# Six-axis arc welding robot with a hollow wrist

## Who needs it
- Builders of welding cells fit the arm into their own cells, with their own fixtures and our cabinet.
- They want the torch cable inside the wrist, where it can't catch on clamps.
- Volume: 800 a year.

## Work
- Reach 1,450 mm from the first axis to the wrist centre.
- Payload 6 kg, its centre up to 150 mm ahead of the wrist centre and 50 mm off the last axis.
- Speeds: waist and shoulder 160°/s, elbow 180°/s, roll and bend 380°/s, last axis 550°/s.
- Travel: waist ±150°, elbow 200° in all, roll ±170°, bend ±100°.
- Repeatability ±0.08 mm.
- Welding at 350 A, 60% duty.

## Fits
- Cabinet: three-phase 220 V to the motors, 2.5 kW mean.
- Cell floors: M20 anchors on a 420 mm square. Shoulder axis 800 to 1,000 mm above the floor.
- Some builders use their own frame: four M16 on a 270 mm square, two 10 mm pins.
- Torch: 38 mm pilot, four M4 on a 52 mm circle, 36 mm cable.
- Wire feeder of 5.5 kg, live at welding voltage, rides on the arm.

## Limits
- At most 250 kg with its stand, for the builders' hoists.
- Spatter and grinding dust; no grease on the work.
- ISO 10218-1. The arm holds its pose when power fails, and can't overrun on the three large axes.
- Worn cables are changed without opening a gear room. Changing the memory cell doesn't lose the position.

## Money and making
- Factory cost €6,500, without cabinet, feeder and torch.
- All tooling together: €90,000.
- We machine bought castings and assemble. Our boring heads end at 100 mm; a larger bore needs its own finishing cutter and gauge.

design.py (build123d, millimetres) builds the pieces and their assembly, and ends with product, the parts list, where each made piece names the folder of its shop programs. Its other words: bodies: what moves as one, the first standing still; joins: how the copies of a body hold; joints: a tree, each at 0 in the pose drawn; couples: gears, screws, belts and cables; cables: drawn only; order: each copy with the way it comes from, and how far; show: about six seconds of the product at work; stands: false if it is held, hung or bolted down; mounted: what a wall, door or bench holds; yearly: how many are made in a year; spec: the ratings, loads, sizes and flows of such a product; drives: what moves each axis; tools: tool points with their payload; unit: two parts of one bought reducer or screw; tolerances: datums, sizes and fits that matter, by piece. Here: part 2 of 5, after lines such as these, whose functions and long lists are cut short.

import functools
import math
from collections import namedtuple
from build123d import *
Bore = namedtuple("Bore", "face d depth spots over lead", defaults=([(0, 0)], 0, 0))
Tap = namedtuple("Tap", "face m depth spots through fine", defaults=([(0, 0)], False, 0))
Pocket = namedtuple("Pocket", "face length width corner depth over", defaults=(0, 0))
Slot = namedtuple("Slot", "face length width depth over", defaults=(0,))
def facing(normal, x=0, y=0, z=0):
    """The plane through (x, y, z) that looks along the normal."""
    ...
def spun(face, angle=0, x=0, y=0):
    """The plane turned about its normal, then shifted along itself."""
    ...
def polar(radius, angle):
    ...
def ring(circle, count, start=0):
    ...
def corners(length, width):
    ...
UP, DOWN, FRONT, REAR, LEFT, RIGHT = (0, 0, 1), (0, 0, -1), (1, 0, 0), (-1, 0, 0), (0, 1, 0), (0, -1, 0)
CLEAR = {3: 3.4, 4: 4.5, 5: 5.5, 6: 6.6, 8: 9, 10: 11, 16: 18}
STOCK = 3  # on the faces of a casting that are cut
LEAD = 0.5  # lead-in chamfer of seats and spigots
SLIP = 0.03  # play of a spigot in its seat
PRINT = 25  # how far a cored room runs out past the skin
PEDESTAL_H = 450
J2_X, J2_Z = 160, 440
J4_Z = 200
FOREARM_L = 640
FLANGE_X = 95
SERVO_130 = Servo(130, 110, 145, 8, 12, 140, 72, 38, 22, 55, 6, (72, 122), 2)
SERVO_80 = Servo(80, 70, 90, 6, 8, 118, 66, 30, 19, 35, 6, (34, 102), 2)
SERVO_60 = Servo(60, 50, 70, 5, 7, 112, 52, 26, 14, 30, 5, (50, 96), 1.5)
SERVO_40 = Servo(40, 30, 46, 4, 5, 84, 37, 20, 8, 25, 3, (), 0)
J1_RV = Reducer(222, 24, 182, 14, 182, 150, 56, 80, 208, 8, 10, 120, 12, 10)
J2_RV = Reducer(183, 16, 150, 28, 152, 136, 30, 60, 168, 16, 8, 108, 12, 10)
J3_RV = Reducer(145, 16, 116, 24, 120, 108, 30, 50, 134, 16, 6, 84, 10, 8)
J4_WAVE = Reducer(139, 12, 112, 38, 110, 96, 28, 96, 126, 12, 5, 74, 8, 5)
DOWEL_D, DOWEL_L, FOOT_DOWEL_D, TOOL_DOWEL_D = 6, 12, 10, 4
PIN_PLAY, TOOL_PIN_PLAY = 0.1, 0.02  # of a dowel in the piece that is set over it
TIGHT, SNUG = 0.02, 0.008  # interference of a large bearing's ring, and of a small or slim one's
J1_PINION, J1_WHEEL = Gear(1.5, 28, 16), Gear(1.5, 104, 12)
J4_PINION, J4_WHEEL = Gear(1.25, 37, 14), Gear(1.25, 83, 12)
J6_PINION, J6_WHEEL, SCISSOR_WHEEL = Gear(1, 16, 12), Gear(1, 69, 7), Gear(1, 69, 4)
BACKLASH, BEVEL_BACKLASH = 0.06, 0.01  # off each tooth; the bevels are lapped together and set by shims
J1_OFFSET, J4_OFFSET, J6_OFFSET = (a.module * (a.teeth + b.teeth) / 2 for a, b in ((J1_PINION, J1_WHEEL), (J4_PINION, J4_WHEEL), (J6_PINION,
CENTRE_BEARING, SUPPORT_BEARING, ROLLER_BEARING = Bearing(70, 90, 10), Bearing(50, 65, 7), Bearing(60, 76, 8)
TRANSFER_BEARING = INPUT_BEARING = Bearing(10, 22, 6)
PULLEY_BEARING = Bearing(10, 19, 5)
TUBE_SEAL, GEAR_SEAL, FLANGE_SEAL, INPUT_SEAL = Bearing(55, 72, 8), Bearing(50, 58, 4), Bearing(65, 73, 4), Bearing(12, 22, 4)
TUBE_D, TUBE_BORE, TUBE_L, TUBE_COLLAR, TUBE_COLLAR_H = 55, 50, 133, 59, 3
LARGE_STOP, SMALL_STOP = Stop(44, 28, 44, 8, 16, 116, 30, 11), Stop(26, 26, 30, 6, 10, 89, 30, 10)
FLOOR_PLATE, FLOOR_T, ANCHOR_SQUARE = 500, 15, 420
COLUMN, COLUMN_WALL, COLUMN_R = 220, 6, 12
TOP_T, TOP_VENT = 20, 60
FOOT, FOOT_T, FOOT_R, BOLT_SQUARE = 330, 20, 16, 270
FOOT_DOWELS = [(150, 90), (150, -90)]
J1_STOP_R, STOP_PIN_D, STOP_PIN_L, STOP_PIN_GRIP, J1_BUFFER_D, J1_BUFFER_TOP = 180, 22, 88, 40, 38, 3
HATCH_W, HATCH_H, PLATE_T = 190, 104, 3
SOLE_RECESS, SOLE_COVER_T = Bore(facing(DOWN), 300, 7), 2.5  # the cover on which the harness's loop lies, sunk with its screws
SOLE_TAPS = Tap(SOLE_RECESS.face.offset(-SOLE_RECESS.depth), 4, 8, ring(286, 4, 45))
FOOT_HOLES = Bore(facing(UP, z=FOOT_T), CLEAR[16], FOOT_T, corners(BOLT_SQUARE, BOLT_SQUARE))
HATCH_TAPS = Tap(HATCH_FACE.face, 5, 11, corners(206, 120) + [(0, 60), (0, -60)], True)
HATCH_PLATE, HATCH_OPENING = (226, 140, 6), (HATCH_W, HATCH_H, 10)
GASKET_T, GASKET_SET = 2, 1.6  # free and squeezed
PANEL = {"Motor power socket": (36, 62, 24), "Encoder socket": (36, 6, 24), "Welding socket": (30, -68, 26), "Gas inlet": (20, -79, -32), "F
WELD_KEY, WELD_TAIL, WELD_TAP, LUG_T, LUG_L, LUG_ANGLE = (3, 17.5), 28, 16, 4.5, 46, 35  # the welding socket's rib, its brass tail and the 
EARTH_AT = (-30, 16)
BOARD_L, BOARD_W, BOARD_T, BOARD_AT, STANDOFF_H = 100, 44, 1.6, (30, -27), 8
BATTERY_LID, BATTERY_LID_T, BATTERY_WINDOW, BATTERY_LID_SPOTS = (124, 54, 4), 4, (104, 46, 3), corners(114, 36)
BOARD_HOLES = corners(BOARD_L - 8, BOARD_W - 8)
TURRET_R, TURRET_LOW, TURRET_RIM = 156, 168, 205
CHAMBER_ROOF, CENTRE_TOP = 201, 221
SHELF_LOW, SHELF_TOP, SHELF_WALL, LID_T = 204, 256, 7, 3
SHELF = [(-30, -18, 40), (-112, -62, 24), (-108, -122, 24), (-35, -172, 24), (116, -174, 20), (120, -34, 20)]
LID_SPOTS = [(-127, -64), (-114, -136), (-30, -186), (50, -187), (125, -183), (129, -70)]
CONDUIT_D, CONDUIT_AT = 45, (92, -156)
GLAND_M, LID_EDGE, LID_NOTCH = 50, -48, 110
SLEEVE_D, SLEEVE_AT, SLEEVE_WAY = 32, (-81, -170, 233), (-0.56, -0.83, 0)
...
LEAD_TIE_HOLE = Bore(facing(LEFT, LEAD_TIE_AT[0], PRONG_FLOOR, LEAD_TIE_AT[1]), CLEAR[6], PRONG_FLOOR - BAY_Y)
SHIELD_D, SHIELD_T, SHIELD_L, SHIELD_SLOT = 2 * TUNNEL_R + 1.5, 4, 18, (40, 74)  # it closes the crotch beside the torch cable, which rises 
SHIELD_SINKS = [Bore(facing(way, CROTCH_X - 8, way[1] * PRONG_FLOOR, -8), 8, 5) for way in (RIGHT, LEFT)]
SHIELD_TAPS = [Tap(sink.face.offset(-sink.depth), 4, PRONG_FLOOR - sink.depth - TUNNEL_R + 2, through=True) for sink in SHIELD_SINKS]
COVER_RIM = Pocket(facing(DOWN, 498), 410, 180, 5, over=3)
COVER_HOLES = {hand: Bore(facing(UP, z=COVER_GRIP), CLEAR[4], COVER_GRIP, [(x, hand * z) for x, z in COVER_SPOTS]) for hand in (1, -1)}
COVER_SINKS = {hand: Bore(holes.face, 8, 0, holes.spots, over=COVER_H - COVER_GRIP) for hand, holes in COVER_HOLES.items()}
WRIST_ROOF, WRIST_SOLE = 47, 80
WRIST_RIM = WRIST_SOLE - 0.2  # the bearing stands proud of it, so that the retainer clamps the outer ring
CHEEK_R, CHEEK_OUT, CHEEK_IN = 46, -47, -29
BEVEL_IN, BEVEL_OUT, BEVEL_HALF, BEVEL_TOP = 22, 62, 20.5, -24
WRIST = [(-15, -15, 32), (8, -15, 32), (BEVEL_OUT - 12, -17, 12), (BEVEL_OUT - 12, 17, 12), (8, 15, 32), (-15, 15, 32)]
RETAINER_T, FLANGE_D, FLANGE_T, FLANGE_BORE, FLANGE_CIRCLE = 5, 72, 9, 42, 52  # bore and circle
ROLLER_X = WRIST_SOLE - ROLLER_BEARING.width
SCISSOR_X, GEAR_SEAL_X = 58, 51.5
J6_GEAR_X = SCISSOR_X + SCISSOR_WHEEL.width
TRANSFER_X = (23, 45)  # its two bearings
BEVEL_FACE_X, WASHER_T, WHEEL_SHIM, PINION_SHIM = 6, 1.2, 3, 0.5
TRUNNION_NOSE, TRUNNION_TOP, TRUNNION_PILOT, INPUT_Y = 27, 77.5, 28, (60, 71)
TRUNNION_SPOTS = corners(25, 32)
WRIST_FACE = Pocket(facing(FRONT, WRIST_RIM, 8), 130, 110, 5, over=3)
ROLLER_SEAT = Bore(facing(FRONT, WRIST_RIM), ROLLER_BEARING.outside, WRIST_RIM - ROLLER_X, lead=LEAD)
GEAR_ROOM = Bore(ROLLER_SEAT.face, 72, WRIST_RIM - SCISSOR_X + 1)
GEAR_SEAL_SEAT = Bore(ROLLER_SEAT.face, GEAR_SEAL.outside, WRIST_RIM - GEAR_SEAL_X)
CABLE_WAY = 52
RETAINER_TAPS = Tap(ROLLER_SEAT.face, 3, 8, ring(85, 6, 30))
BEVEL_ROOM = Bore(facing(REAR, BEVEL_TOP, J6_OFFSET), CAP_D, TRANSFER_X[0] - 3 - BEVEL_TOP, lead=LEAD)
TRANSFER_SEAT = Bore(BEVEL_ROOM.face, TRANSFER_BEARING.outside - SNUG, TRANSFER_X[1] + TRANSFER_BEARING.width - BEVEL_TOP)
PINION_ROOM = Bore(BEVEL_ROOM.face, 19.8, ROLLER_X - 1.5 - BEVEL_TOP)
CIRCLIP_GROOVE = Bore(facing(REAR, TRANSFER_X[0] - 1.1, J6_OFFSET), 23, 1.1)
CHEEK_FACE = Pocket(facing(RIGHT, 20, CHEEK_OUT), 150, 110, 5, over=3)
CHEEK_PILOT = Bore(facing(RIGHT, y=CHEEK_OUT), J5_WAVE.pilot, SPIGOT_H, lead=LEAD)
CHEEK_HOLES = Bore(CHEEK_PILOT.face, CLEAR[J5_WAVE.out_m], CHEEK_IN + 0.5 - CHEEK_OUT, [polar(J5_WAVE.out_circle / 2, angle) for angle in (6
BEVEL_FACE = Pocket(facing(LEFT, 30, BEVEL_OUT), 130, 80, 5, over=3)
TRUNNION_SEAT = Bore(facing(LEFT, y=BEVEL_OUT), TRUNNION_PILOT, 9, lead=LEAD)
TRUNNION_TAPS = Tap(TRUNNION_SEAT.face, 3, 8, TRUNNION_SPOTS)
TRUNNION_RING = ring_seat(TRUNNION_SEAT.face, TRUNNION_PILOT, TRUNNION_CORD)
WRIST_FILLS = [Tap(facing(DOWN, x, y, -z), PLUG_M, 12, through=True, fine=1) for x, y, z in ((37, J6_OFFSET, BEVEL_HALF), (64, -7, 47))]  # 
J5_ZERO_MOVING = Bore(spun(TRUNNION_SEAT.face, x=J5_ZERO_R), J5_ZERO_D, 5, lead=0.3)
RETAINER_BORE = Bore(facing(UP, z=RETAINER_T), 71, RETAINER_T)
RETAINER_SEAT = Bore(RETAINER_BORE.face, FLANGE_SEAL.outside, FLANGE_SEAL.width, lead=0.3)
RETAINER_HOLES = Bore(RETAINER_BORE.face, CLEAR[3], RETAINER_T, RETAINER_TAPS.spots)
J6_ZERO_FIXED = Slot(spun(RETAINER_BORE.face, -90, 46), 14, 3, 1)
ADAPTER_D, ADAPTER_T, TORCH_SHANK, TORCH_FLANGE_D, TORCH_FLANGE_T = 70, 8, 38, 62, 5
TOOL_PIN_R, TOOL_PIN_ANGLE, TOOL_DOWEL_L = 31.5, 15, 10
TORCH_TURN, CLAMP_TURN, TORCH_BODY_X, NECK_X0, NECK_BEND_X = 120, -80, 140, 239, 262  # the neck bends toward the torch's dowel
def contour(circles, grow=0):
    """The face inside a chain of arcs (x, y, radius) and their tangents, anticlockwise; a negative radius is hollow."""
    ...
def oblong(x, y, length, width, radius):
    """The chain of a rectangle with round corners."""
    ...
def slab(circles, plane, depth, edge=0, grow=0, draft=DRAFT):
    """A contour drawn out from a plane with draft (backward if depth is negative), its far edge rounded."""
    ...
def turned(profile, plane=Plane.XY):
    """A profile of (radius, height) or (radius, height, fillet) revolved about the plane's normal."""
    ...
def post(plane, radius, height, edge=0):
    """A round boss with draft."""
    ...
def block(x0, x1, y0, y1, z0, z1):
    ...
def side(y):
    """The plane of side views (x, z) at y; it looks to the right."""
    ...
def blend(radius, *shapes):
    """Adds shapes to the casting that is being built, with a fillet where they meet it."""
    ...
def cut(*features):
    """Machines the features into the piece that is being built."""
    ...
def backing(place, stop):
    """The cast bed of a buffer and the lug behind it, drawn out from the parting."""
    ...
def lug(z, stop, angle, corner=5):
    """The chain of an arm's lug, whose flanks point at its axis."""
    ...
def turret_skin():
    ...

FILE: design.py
@functools.cache
def turret_rooms():
    """Gear chamber of the waist, cable trough, hollow leg and shoulder bore."""
    low, seat = TURRET_LOW - PRINT, J1_RV.spigot / 2 - STOCK
    with BuildPart() as chamber:
        add(turned([(0, low), (seat, low), (seat, TURRET_LOW + 13), (84, TURRET_LOW + 17), (84, CHAMBER_ROOF, 2), (33, CHAMBER_ROOF), (33, CENTRE_TOP - 1),
                    (39, CENTRE_TOP - 1), (39, SHELF_TOP + 2), (0, SHELF_TOP + 2)]))
        with BuildPart():
            add(turned([(124, low), (TURRET_R - 10, low), (TURRET_R - 10, TURRET_RIM - 10, 6), (126, TURRET_RIM - 9, 6)]))
            add(post(facing(UP, *J1_MOTOR_AT, TURRET_LOW - STOCK), 33, 40), mode=Mode.SUBTRACT)
        add(turned([(0, TURRET_LOW + 12), (25, TURRET_LOW + 12), (25, CHAMBER_ROOF + 11), (46, CHAMBER_ROOF + 16, 5), (46, J1_MOTOR_Z - 22), (52, J1_MOTOR_Z - 10), (52, J1_MOTOR_Z + PRINT),
                    (0, J1_MOTOR_Z + PRINT)], facing(UP, *J1_MOTOR_AT)))
    with BuildPart() as trough:
        add(slab(SHELF, Plane.XY.offset(SHELF_TOP + 1), SHELF_LOW + 8 - SHELF_TOP, 5, -SHELF_WALL))
        add(post(facing(UP, z=SHELF_LOW), 53, CENTRE_TOP - SHELF_LOW), mode=Mode.SUBTRACT)
        add(post(facing(UP, *J1_MOTOR_AT, SHELF_LOW), TOWER_R + 26, 60), mode=Mode.SUBTRACT)
        add(block(50, 200, SEAT_Y + STOCK, 50, SHELF_LOW, SHELF_TOP + 5), mode=Mode.SUBTRACT)
        for spot in LID_SPOTS:
            add(post(facing(UP, *spot, SHELF_LOW), 9, 60), mode=Mode.SUBTRACT)
        add(slab(oblong(-148, 232, 56, 26, 6), facing(FRONT, 110), 45, draft=0))  # hand hole under the conduit
        add(turned([(0, -BUSH_L - 2), (BUSH_D / 2, -BUSH_L - 2), (BUSH_D / 2, PRINT), (0, PRINT)], Plane(SLEEVE_AT, z_dir=SLEEVE_WAY)))
    with BuildPart() as leg:
        add(slab([(222, 372, 8), (88, 372, 8), (84, 226, 8), (136, 222, 14), (196, 262, 27)], side(BARREL_LEFT - LEG_WALL), BARREL_LEFT - 2 * LEG_WALL - SEAT_Y - STOCK, draft=0))
        add(post(facing(LEFT, J2_X, SEAT_Y, J2_Z), BARREL_R + 1, 120), mode=Mode.SUBTRACT)
        add(slab(oblong(0, LARGE_STOP.long + LARGE_STOP.back / 2, LARGE_STOP.wide + 20, 12, 5), J2_STOPS[1], -30, 3), mode=Mode.SUBTRACT)  # rib behind the front stop
        add(slab(oblong(WINDOW_Y, WINDOW_Z, WINDOW_W, WINDOW_H, 5), facing(FRONT, 208), 60, draft=0))
        add(slab(oblong(WINDOW_Y, WINDOW_Z - 10, WINDOW_W - 8, WINDOW_H - 22, 10), facing(FRONT, 100), -62, draft=0))
    spigot, pilot, floor = J2_RV.spigot / 2 - STOCK, SERVO_130.pilot / 2 - STOCK, SEAT_Y + J2_CASE_SEAT.depth - STOCK
    barrel = turned([(0, SEAT_Y - PRINT), (spigot, SEAT_Y - PRINT), (spigot, floor), (pilot, floor), (pilot, J2_MOTOR_Y + PRINT), (0, J2_MOTOR_Y + PRINT)], facing(LEFT, J2_X, 0, J2_Z))
    return [chamber.part, trough.part, leg.part, barrel]


def make_turret():
    with BuildPart() as turret:
        add(turret_skin())
        for room in turret_rooms():
            add(room, mode=Mode.SUBTRACT)
        cut(TURRET_DRAINS, TURRET_SOLE, J1_CASE_SEAT, J1_CASE_TAPS, CENTRE_SEAT, CENTRE_RELIEF, J1_SEAL_SEAT, J1_ZERO_MOVING, J1_LUG_HOLE)
        cut(J1_MOTOR_FACE, J1_MOTOR_SEAT, J1_MOTOR_RING, J1_MOTOR_TAPS, LID_TAPS, HARNESS_TAPS, J1_VENT, J2_GREASE_WAY, J2_FILL)
        cut(J2_FACE, J2_CASE_SEAT, J2_CASE_TAPS, *J2_STOP_BEDS, *J2_STOP_TAPS, J2_ZERO_FIXED)
        cut(J2_MOTOR_FACE, J2_MOTOR_SEAT, J2_MOTOR_RING, J2_MOTOR_TAPS)
    return turret.part


def arm_bosses():
    """The webs that the reducers' screws clamp, and the wall behind the inlet's hollow."""
    floor = ARM_IN - ARM_WALL + 1
    return [*[post(web.face.offset(ARM_WEB_Y - floor), web.d / 2 - 2, floor - ARM_WEB_Y + STOCK) for web in ARM_WEBS],
            slab(oblong(0, 0, 21, 64, 10), spun(facing(RIGHT, INLET_ROOM[0] + INLET_ROOM[2], floor, INLET_ROOM[1] - 8), -12.5), floor - INLET_Y + 14, 5)]


@functools.cache
def arm_skin():
    parting, floor = side(ARM_PARTING), ARM_IN - ARM_WALL
    with BuildPart() as skin:
        add(slab(ARM, parting, ARM_PARTING - ARM_OUT, 11))
        add(slab(ARM, parting, ARM_PARTING - ARM_IN, 10))
        for seat in ARM_FACES:
            blend(3, post(seat.face.offset(ARM_IN - ARM_SEAT_Y - 2), seat.d / 2 - 3, ARM_SEAT_Y - ARM_IN + 2 + STOCK))
        for pad in CLAMP_PADS:
            blend(3, slab(oblong(0, 0, 56, CLAMP_W + 6, 6), pad.face.offset(-4), 4 + STOCK - 1))
        for z, stop, angle in LUGS:
            blend(3, slab(lug(z, stop, angle), side(ARM_IN - 2), ARM_IN - 2 - LUG_Y, 2))
        for pocket in (LOWER_POCKET, UPPER_POCKET):
            add(slab(pocket, side(ARM_OUT - 1), ARM_OUT - 1 - floor, 4, 1.5), mode=Mode.SUBTRACT)
            fillet(skin.edges(Select.NEW), 3)
        add(arm_bosses())
    return skin.part


@functools.cache
def arm_rooms():
    """The tunnel that leads the welding bundle from pocket to pocket."""
    with BuildPart() as room:
        extrude(side(ARM_IN - ARM_WALL) * contour(ARM_TUNNEL), amount=TUNNEL_DEPTH, dir=RIGHT)
        fillet(room.faces().filter_by(Axis.Y).edges(), 6)
        add(arm_bosses(), mode=Mode.SUBTRACT)
        for x, z in ARM_WINDOWS:
            add(turned([(0, 0), (ARM_WINDOW_D / 2, 0), (ARM_WINDOW_D / 2, ARM_IN - ARM_PARTING + PRINT), (0, ARM_IN - ARM_PARTING + PRINT)], facing(LEFT, x, ARM_PARTING, z)))
    x, z, radius = INLET_ROOM
    return [room.part, post(facing(RIGHT, x, ARM_IN + 2, z), radius + 1, ARM_IN + 2 - INLET_Y + 4, 3)]


def make_lower_arm():
    with BuildPart() as arm:
        add(arm_skin())
        for room in arm_rooms():
            add(room, mode=Mode.SUBTRACT)
        cut(ARM_TIES, *ARM_FACES, *ARM_PILOTS, *ARM_PINS, *ARM_ZEROS)
        cut(*ARM_WEBS, *ARM_HOLES, *ARM_VENTS, *CLAMP_PADS, *CLAMP_TAPS)
    return arm.part


@functools.cache
def elbow_skin():
    middle = facing(FRONT, (CASE_REAR + CASE_FRONT) / 2)
    with BuildPart() as skin:
        add(slab(CASE, middle, (CASE_FRONT - CASE_REAR) / 2, 8))
        add(slab(CASE, middle, (CASE_REAR - CASE_FRONT) / 2, 16))
        for seat in (J4_MOTOR_FACE, J4_SEAL_FACE):
            add(post(seat.face.offset(-18), seat.d / 2 - 3, 18 + STOCK))
        add(slab(PILLAR, side(0), -SEAT_Y - STOCK, 5))
        add(slab(PILLAR, side(0), STOCK - J3_MOTOR_Y, 5))
        blend(5, post(side(0), ELBOW_R - 1, STOCK - SEAT_Y))
        blend(3, post(facing(LEFT), J3_MOTOR_FACE.d / 2 - 2, J3_MOTOR_Y + STOCK))
        blend(2, post(facing(RIGHT, INLET_AT[0], 0, INLET_AT[1]), INLET_R + 1.5, -INLET_Y, 2))
        add(slab([(56, 94, 8), (38, HORN_TOP - 4, 8), (0, HORN_TOP - 4, 8), (10, 92, 8)], side(0), -HORN_Y, 3))  # pad of the feeder bracket
        for place in J3_STOPS:
            for shape in backing(place, SMALL_STOP):
                add(shape)
        for spot in GUIDE_TAPS.spots:
            add(post(spun(GUIDE_TAPS.face.offset(-10), 0, *spot), 7, 10 + STOCK))
        hood = [side(y) * contour([(x, z, r), (106, 82, r)]) for y, x, z, r in ((8, 102, -38, 9), (HOOD_LEFT, 102.5, 7, 5.5))]
        loft(hood)  # hood in front of the elbow motor
    return skin.part


@functools.cache
def elbow_rooms():
    """Gear chamber of the roll axis and the bore of the elbow."""
    rear, recess, seat = CASE_REAR + 10, J4_RECESS.d / 2 - STOCK, J4_WAVE.spigot / 2 - STOCK
    with BuildPart() as chamber:
        add(slab(CASE, facing(FRONT, rear), J4_SEAT_X - 17 - rear, 4, -CASE_WALL - 2, 0))
        add(turned([(0, CASE_REAR - PRINT), (27, CASE_REAR - PRINT), (27, rear + 5), (seat, rear + 5), (seat, J4_SEAT_X + STOCK), (recess, J4_SEAT_X + STOCK),
                    (recess, CASE_FRONT + PRINT), (0, CASE_FRONT + PRINT)], facing(FRONT, 0, 0, J4_Z)))
        add(post(J4_MOTOR_FACE.face.offset(-20), SERVO_60.pilot / 2 - 2, 20 + PRINT))
        add(slab(oblong(-4, 110, 108, 17, 8), facing(FRONT, rear + 10), CASE_FRONT - rear - 20, 4, draft=0))
    spigot, pilot, floor = J3_RV.spigot / 2 - STOCK, SERVO_80.pilot / 2 - STOCK, SEAT_Y + J3_CASE_SEAT.depth - STOCK
    barrel = turned([(0, SEAT_Y - PRINT), (spigot, SEAT_Y - PRINT), (spigot, floor), (pilot, floor), (pilot, J3_MOTOR_Y + PRINT), (0, J3_MOTOR_Y + PRINT)], facing(LEFT))
    return [chamber.part, barrel]


def make_elbow():
    with BuildPart() as elbow:
        add(elbow_skin())
        for room in elbow_rooms():
            add(room, mode=Mode.SUBTRACT)
        cut(HOOD_TIES, J3_FACE, J3_CASE_SEAT, J3_CASE_TAPS, *J3_STOP_BEDS, *J3_STOP_TAPS, J3_ZERO_MOVING, INLET_SEAT, INLET_BORE, INLET_GROOVE)
        cut(J3_MOTOR_FACE, J3_MOTOR_SEAT, J3_MOTOR_RING, J3_MOTOR_TAPS, J3_GREASE_WAY, J3_FILL)
        cut(J4_RECESS, J4_CASE_SEAT, J4_CASE_TAPS, J4_WHEEL_ROOM, J4_ZERO_FIXED, *J4_FILLS)
        cut(J4_SEAL_FACE, J4_SEAL_SEAT, J4_TUBE_WAY, GUIDE_SPOTS, GUIDE_TAPS, J4_MOTOR_FACE, J4_MOTOR_SEAT, J4_MOTOR_RING, J4_MOTOR_TAPS, HORN_FACE, HORN_TAPS)
    return elbow.part


@functools.cache
def forearm_skin():
    rim = COVER_Y + STOCK
    with BuildPart() as skin:
        add(turned([(0, ROOT_X - STOCK), (ROOT_R, ROOT_X - STOCK), (ROOT_R, 300, 200), (TUNNEL_R + 7, 385, 200), (TUNNEL_R + 7, CROTCH_X + 20), (0, CROTCH_X + 20)], facing(FRONT)))
        blend(12, *[slab(PRONG, side(0), way * rim, grow=1.5, draft=1.1) for way in (1, -1)])
        for way in (1, -1):
            blend(8, slab(BRIDGE, side(0), way * BRIDGE_Y, 7, 1.5))
        for way in (1, -1):  # belt rooms
            with BuildPart(mode=Mode.SUBTRACT):
                add(slab(PRONG, side(way * rim), way * (rim - PRONG_FLOOR), 2, -FORK_WALL))
                if way > 0:
                    with BuildSketch(Plane.XY):
                        Polygon((470, PRONG_FLOOR - 1), (700, PRONG_FLOOR - 1), (700, LEFT_FLOOR), (520, LEFT_FLOOR), align=None)
                    extrude(amount=100, both=True, mode=Mode.SUBTRACT)
                else:
                    add(slab([(560, 9, 26), (500, 16, 29)], side(-PRONG_FLOOR - 1), -PRONG_FLOOR - 1 - PRONG_RIGHT + FORK_WALL, 3))
                for x, z in COVER_SPOTS:
                    add(post(facing((0, way, 0), x, way * (PRONG_FLOOR - 1), z), 5.5, 25), mode=Mode.SUBTRACT)
    return skin.part


@functools.cache
def forearm_rooms():
    """The gap of the fork, and behind it the tunnel and the bay of the wrist motors."""
    back = J4_OUT_X + ROOT_FLANGE
    with BuildPart() as room:
        with BuildSketch(Plane.XY) as gap:
            Polygon((CROTCH_X, PRONG_RIGHT), (FOREARM_L + TIP_R + PRINT, PRONG_RIGHT), (FOREARM_L + TIP_R + PRINT, PRONG_LEFT), (540, PRONG_LEFT), (CROTCH_X, 44), align=None)
            fillet(gap.vertices().group_by(Axis.X)[0], 30)
            fillet(gap.vertices().sort_by_distance((540, PRONG_LEFT, 0))[0], 100)
        extrude(amount=100, both=True)
        add(turned([(0, ROOT_X - PRINT), (TUBE_D / 2 - STOCK, ROOT_X - PRINT), (TUBE_D / 2 - STOCK, back + STOCK), (ROOT_BACK.d / 2 - 4, back + STOCK), (ROOT_BACK.d / 2, back - 2),
                    (ROOT_R - 7, back - 2, 4), (ROOT_R - 7, 299, 193), (TUNNEL_R, 384, 207), (TUNNEL_R, CROTCH_X + 35), (0, CROTCH_X + 35)], facing(FRONT)))
        for depth in (BAY_Y, -BAY_Y):
            add(slab([(447, 6, 8), (447, 59, 8), (362, 58, 16), (358, 26, 45)], side(0), depth, 3, draft=0))
    return [room.part]

def make_forearm():
    with BuildPart() as forearm:
        add(forearm_skin())
        add(forearm_rooms(), mode=Mode.SUBTRACT)
        cut(ROOT_FACE, ROOT_SEAT, ROOT_TUBE_SEAT, ROOT_RING, ROOT_BACK, ROOT_MOUTH, ROOT_HOLES, ROOT_PIN, J4_ZERO_MOVING)
        cut(*PRONG_RIMS, *COVER_TAPS, COVER_WAY, *PLATE_SEATS, *MOTOR_WINDOWS, *PLATE_TAPS, *SHIELD_SINKS, *SHIELD_TAPS, LEAD_TIE_HOLE)
        cut(J5_FACE, J5_CASE_SEAT, J5_CASE_TAPS, SUPPORT_SEAT, J5_ZERO_FIXED)
    return forearm.part


@functools.cache
def cover_skin():
    """The right cover as it is cast: its rim lies on z = 0 once it is faced."""
    return slab(PRONG, Plane.XY.offset(-RIM_STOCK), COVER_H + RIM_STOCK, COVER_EDGE, draft=3)


@functools.cache
def cover_room():
    with BuildPart() as room:
        add(slab(PRONG, Plane.XY.offset(-RIM_STOCK), COVER_H + RIM_STOCK - COVER_WALL, COVER_EDGE - COVER_WALL, -COVER_WALL - 0.5, 3))
        for spot in COVER_SPOTS:
            add(post(facing(DOWN, *spot, COVER_H), 7, COVER_H + RIM_STOCK + 1), mode=Mode.SUBTRACT)
    return room.part


def cover(hand):
    with BuildPart() as shell:
        add(cover_skin())
        add(cover_room(), mode=Mode.SUBTRACT)
        if hand < 0:
            mirror(about=Plane.XZ, mode=Mode.REPLACE)
        cut(COVER_RIM, COVER_HOLES[hand], COVER_SINKS[hand])
    return shell.part


def make_right_cover():
    return cover(1)


def make_left_cover():
    return cover(-1)


@functools.cache
def wrist_casting():
    sole, outer = WRIST_RIM + 1, BEVEL_OUT + 1
    with BuildPart() as wrist:
        add(slab([(0, 0, CHEEK_R + 0.5), (WRIST_ROOF + 16, -CHEEK_R, 2), (WRIST_ROOF + 16, CHEEK_R, 2)], side(CHEEK_OUT - 1), CHEEK_OUT - 1 - CHEEK_IN, 6, draft=0))
        add(slab(WRIST, facing(FRONT, sole), -150, grow=-0.3, draft=0), mode=Mode.INTERSECT)  # the cheek runs out in the corners of the gear case
        add(turned([(0, CHEEK_OUT - 1), (CHEEK_R, CHEEK_OUT - 1), (CHEEK_R, CHEEK_IN + 0.5, 6), (0, CHEEK_IN + 0.5)], facing(LEFT)))
        blend(5, slab(WRIST, facing(FRONT, sole), WRIST_ROOF - sole, 9, draft=0))
        add(slab(oblong((BEVEL_IN + outer) / 2, 0, outer - BEVEL_IN, 2 * BEVEL_HALF, 5), facing(FRONT, WRIST_ROOF + 12), BEVEL_TOP - WRIST_ROOF - 12, 3, draft=0))
        add(turned([(0, WRIST_ROOF - 1), (CABLE_WAY / 2, WRIST_ROOF - 1), (CABLE_WAY / 2, SCISSOR_X + 1), (GEAR_ROOM.d / 2 - 1.5, SCISSOR_X + 1), (GEAR_ROOM.d / 2 - 1.5, sole), (0, sole)],
                   facing(FRONT)), mode=Mode.SUBTRACT)
    return wrist.part


def make_wrist():
    with BuildPart() as wrist:
        add(wrist_casting())
        cut(WRIST_FACE, ROLLER_SEAT, GEAR_ROOM, GEAR_SEAL_SEAT, RETAINER_TAPS)
        cut(BEVEL_ROOM, TRANSFER_SEAT, PINION_ROOM, CIRCLIP_GROOVE)
        cut(CHEEK_FACE, CHEEK_PILOT, CHEEK_HOLES)
        cut(BEVEL_FACE, TRUNNION_SEAT, TRUNNION_RING, TRUNNION_TAPS, J5_ZERO_MOVING, *WRIST_FILLS)
    return wrist.part


# ================================================================ gears and turned pieces
def flank(gear, teeth, radius, thinned=BACKLASH):
    """Half the angle that an involute tooth of 20 degrees takes at a radius."""
    pitch, pressure = gear.module * teeth / 2, math.radians(20)
    roll = math.acos(min(pitch * math.cos(pressure) / radius, 1))
    return math.degrees((math.pi * gear.module / 2 - thinned) / (2 * pitch) + math.tan(pressure) - pressure - math.tan(roll) + roll)


def tooth_gaps(gear, z):
    """The ring of metal that the hob takes away, from z upward; a tooth points along x."""
    pitch = gear.module * gear.teeth / 2
    root, tip = pitch - 1.25 * gear.module, pitch + gear.module
    low = max(root, pitch * math.cos(math.radians(20)))
    edges = []
    for k in range(gear.teeth):
        middle, step = k * 360 / gear.teeth, 360 / gear.teeth
        rise, fall = ([polar(r, middle + way * flank(gear, gear.teeth, r)) for r in (root, low, (low + tip) / 2, tip)] for way in (-1, 1))
        edges += [Edge.make_three_point_arc(*rise[1:]), Edge.make_three_point_arc(rise[3], polar(tip, middle), fall[3]), Edge.make_three_point_arc(*fall[:0:-1])]
        if low > root:
            edges += [Edge.make_line(*rise[:2]), Edge.make_line(*fall[:2])]
        edges.append(Edge.make_three_point_arc(fall[0], polar(root, middle + step / 2), polar(root, middle + step - flank(gear, gear.teeth, root))))
    return Solid.extrude(Face(Wire.make_circle(tip + 2), [Wire(edges)]), (0, 0, gear.width)).moved(Pos(0, 0, z))


def tip_r(gear):
    return gear.module * (gear.teeth / 2 + 1)


def keyway(shaft, key):
    """How far from the axis the floor of a DIN 6885 keyway lies."""
    return shaft / 2 + key / 2 - 0.2


# Profiles are (radius, height): the outside from the bottom up, and the inside from the bottom up.
def spigot(d, z, way=1):
    """The chamfered end of a shaft at z; way is 1 at its bottom and -1 at its top."""
    return [(d / 2 - LEAD, z), (d / 2, z + way * LEAD)][::way]


def mouth(d, z, way=1):
    """The chamfered end of a bore at z; way is 1 at its bottom and -1 at its top."""
    return [(d / 2 + LEAD, z), (d / 2, z + way * LEAD)][::way]


def step(d0, d1, z):
    return [(d0 / 2, z), (d1 / 2, z)]


def pinion_outside(gear, hub, length):
    return [(tip_r(gear), 0), *step(2 * tip_r(gear), hub, gear.width), *spigot(hub, length, -1)]


J1_PINION_L, J1_PINION_HUB, J4_PINION_L, J4_PINION_HUB, J4_WHEEL_HUB, J4_INPUT_D, J4_INPUT_BORE = 56, 36, 26, 30, 80, 72, 56
J1_TEETH_Z, J4_TEETH_X = 186, 106
# A screw in the shaft's end draws the waist pinion's web up against it; the keyway runs out in a groove at the floor of the bore.
J1_PINION_Z, J1_PINION_SINK = J1_TEETH_Z - 2, Bore(facing(DOWN), 11, 7)
J1_PINION_WEB = J1_MOTOR_Z - SERVO_130.shaft_length - J1_PINION_Z
J1_PINION_GROOVE = Bore(facing(UP, z=J1_PINION_WEB + 3), 28.4, 3)
J1_PINION_PROFILE = (pinion_outside(J1_PINION, J1_PINION_HUB, J1_PINION_L),
                     [(J1_PINION_SINK.d / 2, 0), *step(J1_PINION_SINK.d, CLEAR[6], J1_PINION_SINK.depth), *step(CLEAR[6], SERVO_130.shaft, J1_PINION_WEB), *mouth(SERVO_130.shaft, J1_PINION_L, -1)])
J4_PINION_PROFILE = (pinion_outside(J4_PINION, J4_PINION_HUB, J4_PINION_L), [*mouth(SERVO_60.shaft, 0), *mouth(SERVO_60.shaft, J4_PINION_L, -1)])
J4_PINION_SET = Tap(facing(FRONT, J4_PINION_HUB / 2, 0, J4_PINION_L - 5.5), 4, 6, through=True)
J4_WHEEL_GRIP = J4_WHEEL.width + 2
J4_WHEEL_PROFILE = ([(tip_r(J4_WHEEL), 0), *step(2 * tip_r(J4_WHEEL), J4_WHEEL_HUB, J4_WHEEL.width), *spigot(J4_WHEEL_HUB, J4_WHEEL_GRIP + 3, -1)],
                    [*mouth(J4_INPUT_BORE + 1, 0), *step(J4_INPUT_BORE + 1, J4_INPUT_D, J4_WHEEL_GRIP), *mouth(J4_INPUT_D, J4_WHEEL_GRIP + 3, -1)])
J4_WHEEL_HOLES = Bore(facing(DOWN), CLEAR[3], J4_WHEEL_GRIP, ring(64, 6))
TUBE_PROFILE = ([*spigot(TUBE_COLLAR, -TUBE_COLLAR_H), *step(TUBE_COLLAR, TUBE_D + 0.08, 0), (TUBE_D / 2 + 0.04, 16), (TUBE_D / 2 - 0.03, 17), (TUBE_D / 2 - 0.03, TUBE_L - 2), (TUBE_D / 2 - 0.8, TUBE_L)],
                [(TUBE_BORE / 2 + 1, -TUBE_COLLAR_H), (TUBE_BORE / 2, 1 - TUBE_COLLAR_H), (TUBE_BORE / 2, TUBE_L - 1), (TUBE_BORE / 2 + 1, TUBE_L)])
J6_JOINT_X, ROLLER_FIT = ROLLER_X + 3.5, ROLLER_BEARING.bore + SNUG
J6_WHEEL_PROFILE = ([*spigot(GEAR_SEAL.bore, GEAR_SEAL_X - 2), *step(GEAR_SEAL.bore, 2 * tip_r(J6_WHEEL), J6_GEAR_X), *step(2 * tip_r(J6_WHEEL), 65, J6_GEAR_X + J6_WHEEL.width),
                     *step(65, ROLLER_FIT, ROLLER_X), *spigot(ROLLER_FIT, J6_JOINT_X, -1)],
                    [(FLANGE_BORE / 2 + 2, GEAR_SEAL_X - 2), (FLANGE_BORE / 2, GEAR_SEAL_X), *mouth(FLANGE_BORE, J6_JOINT_X, -1)])
J6_WHEEL_TAPS = Tap(facing(UP, z=J6_JOINT_X), 4, 10, ring(FLANGE_CIRCLE, 6))
# Six springs of 48 N turn the scissor wheel against the twist wheel with 8.2 N m, so that the two hold the pinion's teeth without play up to the rated torque.
SPRING_WIRE, SPRING_D, SPRING_COILS, SPRING_FREE, SPRING_FITTED, SPRING_R, SPRING_ANGLES = 0.9, 4.5, 6, 11.4, 9.4, 28.7, range(30, 360, 60)
TAKE_UP = BACKLASH - 0.005  # how far each of the two wheels lies off the middle of the pinion's gaps
SCISSOR_TURN, TRANSFER_TURN = math.degrees(4 * TAKE_UP / J6_WHEEL.teeth), 180 / J6_PINION.teeth - math.degrees(2 * TAKE_UP / J6_PINION.teeth)
SPRING_POCKETS, SCISSOR_POCKETS = ([Pocket(spun(facing(way, z=J6_GEAR_X), way[2] * (angle - turn), SPRING_R, (SPRING_FITTED - SPRING_FREE - 0.4) / 2), SPRING_D + 0.6, SPRING_FREE + 0.4, 1.05, SPRING_D / 2 + 0.1)
                                    for angle in SPRING_ANGLES] for way, turn in ((DOWN, 0), (UP, SCISSOR_TURN)))
SPRING_SEAT_L, SPRING_SEAT_W = 6, 2  # a slot across the end of each pocket takes out its round corners, so that the spring stands on a flat
SPRING_SEATS, SCISSOR_SEATS = ([Slot(spun(pocket.face, y=(pocket.width - SPRING_SEAT_W) / 2), SPRING_SEAT_L, SPRING_SEAT_W, pocket.depth) for pocket in pockets]
                               for pockets in (SPRING_POCKETS, SCISSOR_POCKETS))
LIMIT_PINS = Bore(facing(DOWN, z=J6_GEAR_X), 3, 5, ring(58, 2, 52), lead=0.3)  # they keep the two wheels' teeth in line until they are in mesh
SCISSOR_HOLES = Bore(facing(UP, z=J6_GEAR_X), LIMIT_PINS.d + 0.6, SCISSOR_WHEEL.width, [(x, -y) for x, y in LIMIT_PINS.spots])
SCISSOR_PROFILE = ([(tip_r(SCISSOR_WHEEL), SCISSOR_X), (tip_r(SCISSOR_WHEEL), J6_GEAR_X)], [(GEAR_SEAL.bore / 2 + 0.025, SCISSOR_X), *mouth(GEAR_SEAL.bore + 0.05, J6_GEAR_X, -1)])
SNAP_T, SNAP_W = 1.5, 2.3  # section of the snap rings
SCISSOR_GROOVE = Bore(facing(DOWN, z=SCISSOR_X - SNAP_T - 0.15), GEAR_SEAL.bore - 1.2, SNAP_T + 0.1)
FLANGE_PROFILE = ([*spigot(ROLLER_FIT, J6_JOINT_X + 0.3), *step(ROLLER_FIT, FLANGE_SEAL.bore - 1, WRIST_SOLE), (FLANGE_SEAL.bore / 2, WRIST_SOLE + 1),
                   *step(FLANGE_SEAL.bore, FLANGE_D, FLANGE_X - FLANGE_T), *spigot(FLANGE_D, FLANGE_X, -1)],
                  [*mouth(FLANGE_BORE, J6_JOINT_X + 0.3), *mouth(FLANGE_BORE, FLANGE_X, -1)])
FLANGE_SINKS = Bore(facing(UP, z=FLANGE_X), 7.5, 8, J6_WHEEL_TAPS.spots)
FLANGE_HOLES = Bore(FLANGE_SINKS.face, CLEAR[4], FLANGE_X - J6_JOINT_X, J6_WHEEL_TAPS.spots)
FLANGE_TAPS = Tap(FLANGE_SINKS.face, 4, 11, ring(FLANGE_CIRCLE, 6, 30))  # the hollow wrist's own pattern, for a through-arm torch
FLANGE_PIN = Bore(FLANGE_SINKS.face, TOOL_DOWEL_D, 5, [polar(TOOL_PIN_R, TOOL_PIN_ANGLE)], lead=0.3)
J6_ZERO_MOVING = Slot(spun(FLANGE_SINKS.face, -90, FLANGE_D / 2 + 1), 6, J6_ZERO_FIXED.width, FLANGE_T)
ADAPTER_TOP = FLANGE_X + ADAPTER_T
ADAPTER_PROFILE = ([*spigot(FLANGE_BORE - SLIP, FLANGE_X - 3), *step(FLANGE_BORE - SLIP, ADAPTER_D, FLANGE_X), (ADAPTER_D / 2, ADAPTER_TOP - 2), (ADAPTER_D / 2 - 2, ADAPTER_TOP)],
                   [*mouth(TORCH_SHANK, FLANGE_X - 3), *mouth(TORCH_SHANK, ADAPTER_TOP, -1)])
ADAPTER_HOLES = Bore(facing(DOWN, z=FLANGE_X), CLEAR[4], ADAPTER_T, FLANGE_TAPS.spots)
ADAPTER_PIN = Bore(ADAPTER_HOLES.face, TOOL_DOWEL_D + TOOL_PIN_PLAY, 6, [polar(TOOL_PIN_R, -TOOL_PIN_ANGLE)], lead=0.3)
ADAPTER_SINKS = Bore(facing(UP, z=ADAPTER_TOP), FLANGE_SINKS.d, 4.4, FLANGE_TAPS.spots)
TORCH_TAPS = Tap(spun(ADAPTER_SINKS.face, TORCH_TURN), 4, ADAPTER_T, [polar(FLANGE_CIRCLE / 2, angle) for angle in (60, 120, 240, 300)], True)
TORCH_PIN = Bore(TORCH_TAPS.face, TOOL_DOWEL_D, FLANGE_PIN.depth, [(FLANGE_CIRCLE / 2, 0)], lead=0.3)
TRANSFER_FIT, TRANSFER_LOW = TRANSFER_BEARING.bore + TIGHT / 2, TRANSFER_X[1] + TRANSFER_BEARING.width
J6_PINION_X = SCISSOR_X - 0.5
# The bevel wheel slides on, and its keyway is open at the shaft's end: behind the end cap, wheel, key and shim come off by hand and bare the circlip.
WHEEL_FIT, TRANSFER_END = TRANSFER_BEARING.bore - TIGHT / 2, BEVEL_FACE_X + 0.5
TRANSFER_PROFILE = ([*spigot(WHEEL_FIT, TRANSFER_END), *step(WHEEL_FIT, TRANSFER_FIT, TRANSFER_X[0] - 1), *step(TRANSFER_FIT, 13, TRANSFER_LOW), *step(13, 2 * tip_r(J6_PINION), J6_PINION_X),
                     (tip_r(J6_PINION), J6_PINION_X + J6_PINION.width)], [])
FLAT = 1  # depth of the flat that drives the bevel pinion
KEY_W, KEY_L, KEY_SEAT = 3, 10, 1.8
TRANSFER_TAP = Tap(facing(DOWN, z=TRANSFER_END), 4, 9)
TRANSFER_KEY_AT = spun(facing(FRONT, TRANSFER_BEARING.bore / 2, 0, TRANSFER_END + KEY_L / 2), 90)
TRANSFER_KEYWAY = Slot(spun(TRANSFER_KEY_AT, x=-KEY_W / 2), KEY_L + KEY_W, KEY_W, KEY_SEAT, 0.2)
SPACER_L = TRANSFER_X[1] - TRANSFER_X[0] - TRANSFER_BEARING.width
SPACER_PROFILE = ([(6.5, 0), (6.5, SPACER_L)], [(5.1, 0), (5.1, SPACER_L)])
INPUT_FIT, INPUT_END, INPUT_NOSE, INPUT_COLLAR = INPUT_BEARING.bore + SNUG, BELT_Y + 7, 6, INPUT_SEAL.bore
NOSE_FIT, PULLEY_FIT, PULLEY_Y = INPUT_NOSE + 2 * SNUG, SERVO_40.shaft - TIGHT, INPUT_Y[1] + PULLEY_BEARING.width
INPUT_PROFILE = ([*spigot(NOSE_FIT, J6_OFFSET + 11), (NOSE_FIT / 2, INPUT_Y[0]), *spigot(INPUT_FIT, INPUT_Y[0]), *step(INPUT_FIT, INPUT_COLLAR, INPUT_Y[0] + INPUT_BEARING.width),
                  (INPUT_COLLAR / 2, INPUT_Y[1] - 0.8), (INPUT_COLLAR / 2 - 0.3, INPUT_Y[1]), (INPUT_FIT / 2, INPUT_Y[1]), *spigot(INPUT_FIT, PULLEY_Y, -1), (PULLEY_FIT / 2, PULLEY_Y), *spigot(PULLEY_FIT, INPUT_END, -1)], [])
INPUT_FLAT = Pocket(facing(FRONT, INPUT_NOSE / 2 - FLAT, 0, INPUT_Y[0] - 6), 16, 12, 2, over=FLAT + 0.3)
INPUT_KEYWAY = Slot(spun(facing(FRONT, SERVO_40.shaft / 2, 0, PULLEY_Y + 0.5 + KEY_L / 2), 90), KEY_L, KEY_W, KEY_SEAT, 0.2)
TRUNNION_FIT, TRUNNION_FACE, TRUNNION_END, INPUT_SEAL_Y = SUPPORT_BEARING.bore + TIGHT / 2, LEFT_FLOOR + 1.5, INPUT_Y[0] - 2.5, INPUT_Y[1] - 0.5
TRUNNION_PROFILE = ([*spigot(TRUNNION_PILOT - SLIP, TRUNNION_END), *step(TRUNNION_PILOT - SLIP, TRUNNION_FIT - 2 * LEAD, BEVEL_OUT), (TRUNNION_FIT / 2, BEVEL_OUT + LEAD),
                     *step(TRUNNION_FIT, 54, LEFT_FLOOR), *step(54, TRUNNION_NOSE, TRUNNION_FACE), *spigot(TRUNNION_NOSE, TRUNNION_TOP, -1)],
                    [*mouth(INPUT_BEARING.outside - SNUG, TRUNNION_END), (INPUT_BEARING.outside / 2 - SNUG / 2, INPUT_SEAL_Y), *mouth(PULLEY_BEARING.outside - SNUG, INPUT_SEAL_Y),
                     *step(PULLEY_BEARING.outside - SNUG, 17, PULLEY_Y), (8.5, TRUNNION_TOP)])
TRUNNION_GROOVE = Bore(facing(UP, z=INPUT_Y[0]), CIRCLIP_GROOVE.d, CIRCLIP_GROOVE.depth)
STOP_PIN_PROFILE = ([(STOP_PIN_D / 2 - 0.6, 0), (STOP_PIN_D / 2 + 0.02, 2), (STOP_PIN_D / 2 + 0.02, STOP_PIN_L - 1), (STOP_PIN_D / 2 - 1, STOP_PIN_L)], [])
STOP_PIN_TAP = Tap(facing(UP, z=STOP_PIN_L), 8, 14)  # for a puller
TRUNNION_SINKS = Bore(facing(UP, z=TRUNNION_FACE), 6, 5.5, TRUNNION_SPOTS)
TRUNNION_HOLES = Bore(TRUNNION_SINKS.face, CLEAR[3], TRUNNION_FACE - BEVEL_OUT, TRUNNION_SPOTS)


def blank(profile):
    outside, inside = profile
    return turned(outside + (inside[::-1] or [(0, outside[-1][1]), (0, outside[0][1])]))


def keyed_pinion(profile, gear, servo, floor, feature):
    with BuildPart() as pinion:
        add(blank(profile))
        add(tooth_gaps(gear, 0), mode=Mode.SUBTRACT)
        add(block(0, keyway(servo.shaft, servo.key), -servo.key / 2, servo.key / 2, floor, profile[0][-1][1]), mode=Mode.SUBTRACT)
        cut(feature)
    return pinion.part


def make_j1_pinion():
    return keyed_pinion(J1_PINION_PROFILE, J1_PINION, SERVO_130, J1_PINION_WEB, J1_PINION_GROOVE)


def make_j4_pinion():
    return keyed_pinion(J4_PINION_PROFILE, J4_PINION, SERVO_60, 0, J4_PINION_SET)


def make_j4_wheel():
    with BuildPart() as wheel:
        add(blank(J4_WHEEL_PROFILE))
        cut(J4_WHEEL_HOLES)
        add(tooth_gaps(J4_WHEEL, 0), mode=Mode.SUBTRACT)
    return wheel.part


def make_j6_wheel():
    with BuildPart() as wheel:
        add(blank(J6_WHEEL_PROFILE))
        add(make_ring(SCISSOR_GROOVE.d, GEAR_SEAL.bore + 1, SCISSOR_GROOVE.depth).moved(Pos(SCISSOR_GROOVE.face.origin)), mode=Mode.SUBTRACT)
        cut(J6_WHEEL_TAPS, *SPRING_POCKETS, *SPRING_SEATS, LIMIT_PINS)
        add(tooth_gaps(J6_WHEEL, J6_GEAR_X), mode=Mode.SUBTRACT)
    return wheel.part


def make_scissor_wheel():
    with BuildPart() as wheel:
        add(blank(SCISSOR_PROFILE))
        cut(*SCISSOR_POCKETS, *SCISSOR_SEATS, SCISSOR_HOLES)
        add(tooth_gaps(SCISSOR_WHEEL, SCISSOR_X), mode=Mode.SUBTRACT)
    return wheel.part


def make_scissor_spring():
    return make_ring(SPRING_D - 2 * SPRING_WIRE, SPRING_D, SPRING_FITTED)


def make_stop_pin():
    with BuildPart() as pin:
        add(blank(STOP_PIN_PROFILE))
        cut(STOP_PIN_TAP)
    return pin.part


def make_transfer_shaft():
    with BuildPart() as shaft:
        add(blank(TRANSFER_PROFILE))
        cut(TRANSFER_TAP, TRANSFER_KEYWAY)
        add(tooth_gaps(J6_PINION, J6_PINION_X), mode=Mode.SUBTRACT)
    return shaft.part


def make_tool_flange():
    with BuildPart() as flange:
        add(blank(FLANGE_PROFILE))
        cut(FLANGE_SINKS, FLANGE_HOLES, FLANGE_TAPS, FLANGE_PIN, J6_ZERO_MOVING)
    return flange.part


def make_torch_adapter():
    with BuildPart() as adapter:
        add(blank(ADAPTER_PROFILE))
        cut(ADAPTER_HOLES, ADAPTER_PIN, ADAPTER_SINKS, TORCH_TAPS, TORCH_PIN)
    return adapter.part


def make_trunnion():
    with BuildPart() as trunnion:
        add(blank(TRUNNION_PROFILE))
        cut(TRUNNION_GROOVE, TRUNNION_SINKS, TRUNNION_HOLES)
    return trunnion.part


def make_guard_tube():
    return blank(TUBE_PROFILE)


def make_bearing_spacer():
    return blank(SPACER_PROFILE)


def make_bevel_shaft():
    with BuildPart() as shaft:
        add(blank(INPUT_PROFILE))
        cut(INPUT_FLAT, INPUT_KEYWAY)
    return shaft.part


def make_bearing_retainer():
    with BuildPart() as plate:
        extrude(contour(WRIST), amount=RETAINER_T, dir=UP)
        cut(RETAINER_BORE, RETAINER_SEAT, RETAINER_HOLES, J6_ZERO_FIXED)
    return plate.part


# ================================================================ plastic pieces
def make_cable_guide():
    """In the elbow's frame."""
    rear = facing(FRONT, GUIDE_REAR, 0, J4_Z)
    ears = [(y, -z) for y, z in GUIDE_TAPS.spots]
    with BuildPart() as guide:
        with BuildSketch(rear):
            Circle(GUIDE_D / 2)
            Rectangle(GUIDE_KEEL, GUIDE_D, align=(Align.CENTER, Align.MAX), mode=Mode.INTERSECT)
        extrude(amount=GUIDE_SHOULDER - GUIDE_REAR)
        with BuildSketch(rear), Locations((0, GUIDE_RISE)):
            Circle(GUIDE_BORE / 2 + GUIDE_WALL - 0.05)
        extrude(amount=GUIDE_FRONT - GUIDE_REAR)
        add(slab([(0, GUIDE_RISE, 18), (*ears[1], 7), (*ears[0], 7)], rear, GUIDE_EAR, draft=0))
        with BuildSketch(rear), Locations(ears):
            Circle(6)
        extrude(amount=J4_MOTOR_X - GUIDE_REAR)
        with BuildSketch(rear):
            for d, radius, angle in GROOVES.values():
                with Locations(polar(radius, angle)):
                    Circle(d / 2)
                    Rectangle(d, 0.8 * d, angle, (Align.MIN, Align.CENTER))
            with Locations(ears):
                Circle(CLEAR[4] / 2)
        extrude(amount=GUIDE_SHOULDER - GUIDE_REAR, mode=Mode.SUBTRACT)
        bore, length = GUIDE_BORE / 2, GUIDE_FRONT - GUIDE_REAR
        add(turned([(0, 0), (bore + 0.5, 0), (bore, 3), (bore, length - 3), (bore + 0.5, length), (0, length)], spun(rear, y=GUIDE_RISE)), mode=Mode.SUBTRACT)
    return guide.part


SHIELD_HOLES = [Bore(sink.face, CLEAR[4], PRONG_FLOOR - SHIELD_D / 2 + 2 * SHIELD_T) for sink in SHIELD_SINKS]


def shield_slot():
    """It opens toward the wrist."""
    with BuildPart() as slot:
        with BuildSketch(facing(FRONT, CROTCH_X - SHIELD_T)):
            SlotOverall(*SHIELD_SLOT[::-1], rotation=90)
        extrude(amount=SHIELD_T, taper=-20)
    return slot.part


def make_fork_shield():
    """In the forearm's frame: it keeps spatter off the wrist's motors; it is squeezed into the tunnel, and the tips of two screws stand in its skirt."""
    front, r = facing(REAR, CROTCH_X), SHIELD_D / 2
    with BuildPart() as shield:
        add(turned([(0, 0), (r, 0), (r, 2.5), (r - 0.3, SHIELD_L - 2), (r - 1.5, SHIELD_L), (r - SHIELD_T + 0.3, SHIELD_L), (r - SHIELD_T, SHIELD_T, 1.5), (0, SHIELD_T)], front))
        add(slab(oblong(0, 6 + r, 3 * r, 2 * r, 1), facing(FRONT, CROTCH_X - SHIELD_L), SHIELD_L - 7), mode=Mode.SUBTRACT)  # room of the bend motor
        add(shield_slot(), mode=Mode.SUBTRACT)
        cut(*SHIELD_HOLES)
    return shield.part


# ================================================================ plate and sheet
TOP_TAPS = Tap(facing(UP, z=TOP_T), 16, TOP_T, FOOT_HOLES.spots, True)
TOP_PINS = Bore(TOP_TAPS.face, FOOT_DOWEL_D, 10, FOOT_DOWELS, lead=LEAD)
STANDOFF_TAPS = Tap(facing(UP, z=BATTERY_LID_T), 3, BATTERY_LID_T, BOARD_HOLES, True)
BATTERY_LID_TAPS = Tap(facing(UP, *BOARD_AT, PLATE_T), 3, PLATE_T, BATTERY_LID_SPOTS, True)
MOTOR_PLATE_TAPS = Tap(facing(UP, z=MOTOR_PLATE_T), SERVO_40.m, MOTOR_PLATE_T, ring(SERVO_40.circle, 2, 135), True)
EAR_HOLES = Bore(facing(UP, z=BRACKET_H), CLEAR[5], CLAMP_T, CLAMP_SPOTS)
COLUMN_L = PEDESTAL_H - FLOOR_T - TOP_T
BRACKET_END, BRACKET_LOW, BRACKET_PAD, BRACKET_PAD_Z = 36, 62, (70, 64, 6), 72
BRACKET_HOLES = Bore(HORN_FACE.face.offset(BRACKET_T), CLEAR[6], BRACKET_T, HORN_TAPS.spots)
FEEDER_HOLES = Bore(facing(FRONT, BRACKET_X + BRACKET_T), CLEAR[8], BRACKET_T, FEEDER_SPOTS)  # for insulating bushes
INSULATOR, INSULATOR_HOLES, BUSH_COLLAR = (78, 72), Bore(facing(FRONT, BRACKET_X), CLEAR[6], INSULATOR_T, FEEDER_SPOTS), 2
HARNESS_HOLES = Bore(facing(UP, z=HARNESS_T), CLEAR[5], HARNESS_T, HARNESS_TAPS.spots)
HARNESS_X, HARNESS_NOTCH = TUBE_BORE / 2, HARNESS_TIE_W + 1
STRAP_HOLES = Bore(facing(UP, z=STRAP_H), 6, CLAMP_T, CLAMP_SPOTS)


def make_floor_plate():
    with BuildPart() as plate:
        with BuildSketch():
            RectangleRounded(FLOOR_PLATE, FLOOR_PLATE, 20)
            with Locations(corners(ANCHOR_SQUARE, ANCHOR_SQUARE)):
                Circle(11, mode=Mode.SUBTRACT)  # for M20 floor anchors
        extrude(amount=FLOOR_T)
    return plate.part


def make_column():
    with BuildPart() as tube:
        with BuildSketch():
            RectangleRounded(COLUMN, COLUMN, COLUMN_R)
            RectangleRounded(COLUMN - 2 * COLUMN_WALL, COLUMN - 2 * COLUMN_WALL, COLUMN_R - COLUMN_WALL, mode=Mode.SUBTRACT)
        extrude(amount=COLUMN_L)
    return tube.part


def top_plate_blank():
    with BuildSketch() as outline:
        RectangleRounded(FOOT, FOOT, FOOT_R)
        Circle(TOP_VENT / 2, mode=Mode.SUBTRACT)
    return outline.sketch


def make_top_plate():
    with BuildPart() as plate:
        extrude(top_plate_blank(), amount=TOP_T)
        cut(TOP_TAPS, TOP_PINS)
    return plate.part

def sole_cover_blank():
    with BuildSketch() as outline:
        Circle(SOLE_RECESS.d / 2 - 0.5)
        with Locations(SOLE_TAPS.spots):
            Circle(CLEAR[SOLE_TAPS.m] / 2, mode=Mode.SUBTRACT)
        with Locations(ring(262, 6)):
            Circle(3, mode=Mode.SUBTRACT)  # drains
    return outline.sketch


def make_sole_cover():
    with BuildPart() as plate:
        extrude(sole_cover_blank(), amount=SOLE_COVER_T)
    return plate.part


def connector_plate_blank():
    with BuildSketch() as outline:
        RectangleRounded(*HATCH_PLATE)
        with Locations(*HATCH_TAPS.spots, EARTH_AT):
            Circle(CLEAR[5] / 2, mode=Mode.SUBTRACT)
        for thread, x, y in PANEL.values():
            with Locations((x, y)):
                Circle(thread / 2 + 0.2, mode=Mode.SUBTRACT)
        with Locations(PANEL["Welding socket"][1:]):
            Rectangle(WELD_KEY[1] + 0.3, WELD_KEY[0] + 0.4, align=(Align.MIN, Align.CENTER), mode=Mode.SUBTRACT)  # the socket's rib stands in it, so that locking the plug can't turn it
        with Locations(BOARD_AT):
            RectangleRounded(*BATTERY_WINDOW, mode=Mode.SUBTRACT)
    return outline.sketch


def make_connector_plate():
    with BuildPart() as plate:
        extrude(connector_plate_blank(), amount=PLATE_T)
        cut(BATTERY_LID_TAPS)
    return plate.part


def battery_lid_blank():
    with BuildSketch() as outline:
        RectangleRounded(*BATTERY_LID)
        with Locations(BATTERY_LID_SPOTS):
            Circle(CLEAR[3] / 2, mode=Mode.SUBTRACT)
    return outline.sketch


def make_battery_lid():
    """It carries the battery board, so that the cell is changed with the robot's plugs in."""
    with BuildPart() as lid:
        extrude(battery_lid_blank(), amount=BATTERY_LID_T)
        cut(STANDOFF_TAPS)
    return lid.part


PLATE_GASKET, LID_GASKET = (HATCH_PLATE, HATCH_OPENING, HATCH_TAPS.spots, CLEAR[5]), (BATTERY_LID, BATTERY_WINDOW, BATTERY_LID_SPOTS, CLEAR[3])


def gasket(outside, inside, spots, hole):
    with BuildPart() as frame:
        with BuildSketch():
            RectangleRounded(*outside)
            RectangleRounded(*inside, mode=Mode.SUBTRACT)
            with Locations(spots):
                Circle(hole / 2, mode=Mode.SUBTRACT)
        extrude(amount=GASKET_T)
    return frame.part


def make_plate_gasket():
    return gasket(*PLATE_GASKET)


def make_lid_gasket():
    return gasket(*LID_GASKET)


def make_trough_lid():
    with BuildPart() as lid:
        with BuildSketch() as outline:
            add(contour(SHELF))
            with Locations((0, LID_EDGE)):
                Rectangle(400, 200, align=(Align.CENTER, Align.MIN), mode=Mode.SUBTRACT)
            Circle(LID_NOTCH, mode=Mode.SUBTRACT)
            fillet(outline.vertices().group_by(Axis.Y)[-1], 4)
            with Locations(LID_SPOTS):
                Circle(CLEAR[5] / 2, mode=Mode.SUBTRACT)
            with Locations(CONDUIT_AT):
                Circle(GLAND_M / 2 + 0.2, mode=Mode.SUBTRACT)
        extrude(amount=LID_T)
    return lid.part


def motor_plate_blank():
    with BuildSketch() as outline:
        with Locations((0, -MOTOR_PLATE_DROP)):
            RectangleRounded(MOTOR_PLATE_W, MOTOR_PLATE_H, 6)
        Circle(SERVO_40.pilot / 2 + 0.15, mode=Mode.SUBTRACT)
        with Locations(MOTOR_PLATE_SPOTS):
            SlotOverall(9, CLEAR[4], mode=Mode.SUBTRACT)  # the motor slides to tighten its belt
    return outline.sketch


def make_motor_plate():
    with BuildPart() as plate:
        extrude(motor_plate_blank(), amount=MOTOR_PLATE_T)
        cut(MOTOR_PLATE_TAPS)
    return plate.part


def hat(height):
    """A strip bent to a U with two ears; the U's back lies on z = 0 and the ears' far face at the height."""
    inner, outer, end = CLAMP_GAP / 2, CLAMP_GAP / 2 + CLAMP_T, CLAMP_GAP / 2 + CLAMP_T + CLAMP_EAR
    with BuildPart() as strip:
        with BuildSketch(Plane.XZ) as section:
            Polygon((0, 0), (outer, 0), (outer, height - CLAMP_T), (end, height - CLAMP_T), (end, height), (inner, height), (inner, CLAMP_T), (0, CLAMP_T), align=None)
            for x, z, radius in ((outer, 0, CLAMP_R + CLAMP_T), (inner, CLAMP_T, CLAMP_R), (outer, height - CLAMP_T, CLAMP_R), (inner, height, CLAMP_R + CLAMP_T)):
                fillet(section.vertices().sort_by_distance((x, z, 0))[0], radius)
            mirror(about=Plane.YZ)
        extrude(amount=CLAMP_W / 2, both=True)
    return strip.part


def make_conduit_bracket():
    with BuildPart() as bracket:
        add(hat(BRACKET_H))
        cut(Bore(facing(UP, z=CLAMP_T), CLEAR[5], CLAMP_T, CLAMP_TAPS[0].spots), EAR_HOLES)
    return bracket.part


def make_conduit_strap():
    with BuildPart() as strap:
        add(hat(STRAP_H))
        cut(STRAP_HOLES)
    return strap.part


def make_feeder_bracket():
    """In the elbow's frame: one leg lies on the pad, the other hangs behind the elbow and bears the feeder."""
    top, middle = HORN_TOP + BRACKET_T, HORN_FACE.face.origin
    with BuildPart() as bracket:
        with BuildSketch(side(middle.Y)) as section:
            Polygon((BRACKET_END, HORN_TOP), (BRACKET_END, top), (BRACKET_X, top), (BRACKET_X, BRACKET_LOW), (BRACKET_X + BRACKET_T, BRACKET_LOW), (BRACKET_X + BRACKET_T, HORN_TOP), align=None)
            fillet(section.vertices().sort_by_distance((BRACKET_X, top, 0))[0], BRACKET_R + BRACKET_T)
            fillet(section.vertices().sort_by_distance((BRACKET_X + BRACKET_T, HORN_TOP, 0))[0], BRACKET_R)
        extrude(amount=BRACKET_W / 2, both=True)
        with BuildSketch(facing(FRONT, BRACKET_X)):
            with Locations((FEEDER_Y, BRACKET_PAD_Z)):
                RectangleRounded(*BRACKET_PAD)
        extrude(amount=BRACKET_T)
        cut(BRACKET_HOLES, FEEDER_HOLES)
    return bracket.part


def make_feeder_insulator():
    """In the elbow's frame."""
    with BuildPart() as plate:
        with BuildSketch(INSULATOR_HOLES.face), Locations((FEEDER_Y, BRACKET_PAD_Z)):
            Rectangle(*INSULATOR)
        extrude(amount=-INSULATOR_T)
        cut(INSULATOR_HOLES)
    return plate.part


def make_harness_bracket():
    """About the waist's axis: the leads are tied to its upright, so that they twist in the tube and not at their plugs."""
    back = HARNESS_X + HARNESS_T
    with BuildPart() as bracket:
        with BuildSketch(Plane.XZ) as section:
            Polygon((HARNESS_X, 0), (HARNESS_FOOT, 0), (HARNESS_FOOT, HARNESS_T), (back, HARNESS_T), (back, HARNESS_H), (HARNESS_X, HARNESS_H), align=None)
            fillet(section.vertices().sort_by_distance((HARNESS_X, 0, 0))[0], 2 * HARNESS_T)
            fillet(section.vertices().sort_by_distance((back, HARNESS_T, 0))[0], HARNESS_T)
        extrude(amount=HARNESS_W / 2, both=True)
        with BuildSketch(facing(FRONT, HARNESS_X)), Locations([(y, HARNESS_TIE_Z) for y in (-HARNESS_W / 2, HARNESS_W / 2)]):
            RectangleRounded(HARNESS_W - HARNESS_NECK, HARNESS_NOTCH, 0.5)
        extrude(amount=HARNESS_T, mode=Mode.SUBTRACT)
        cut(HARNESS_HOLES)
    return bracket.part
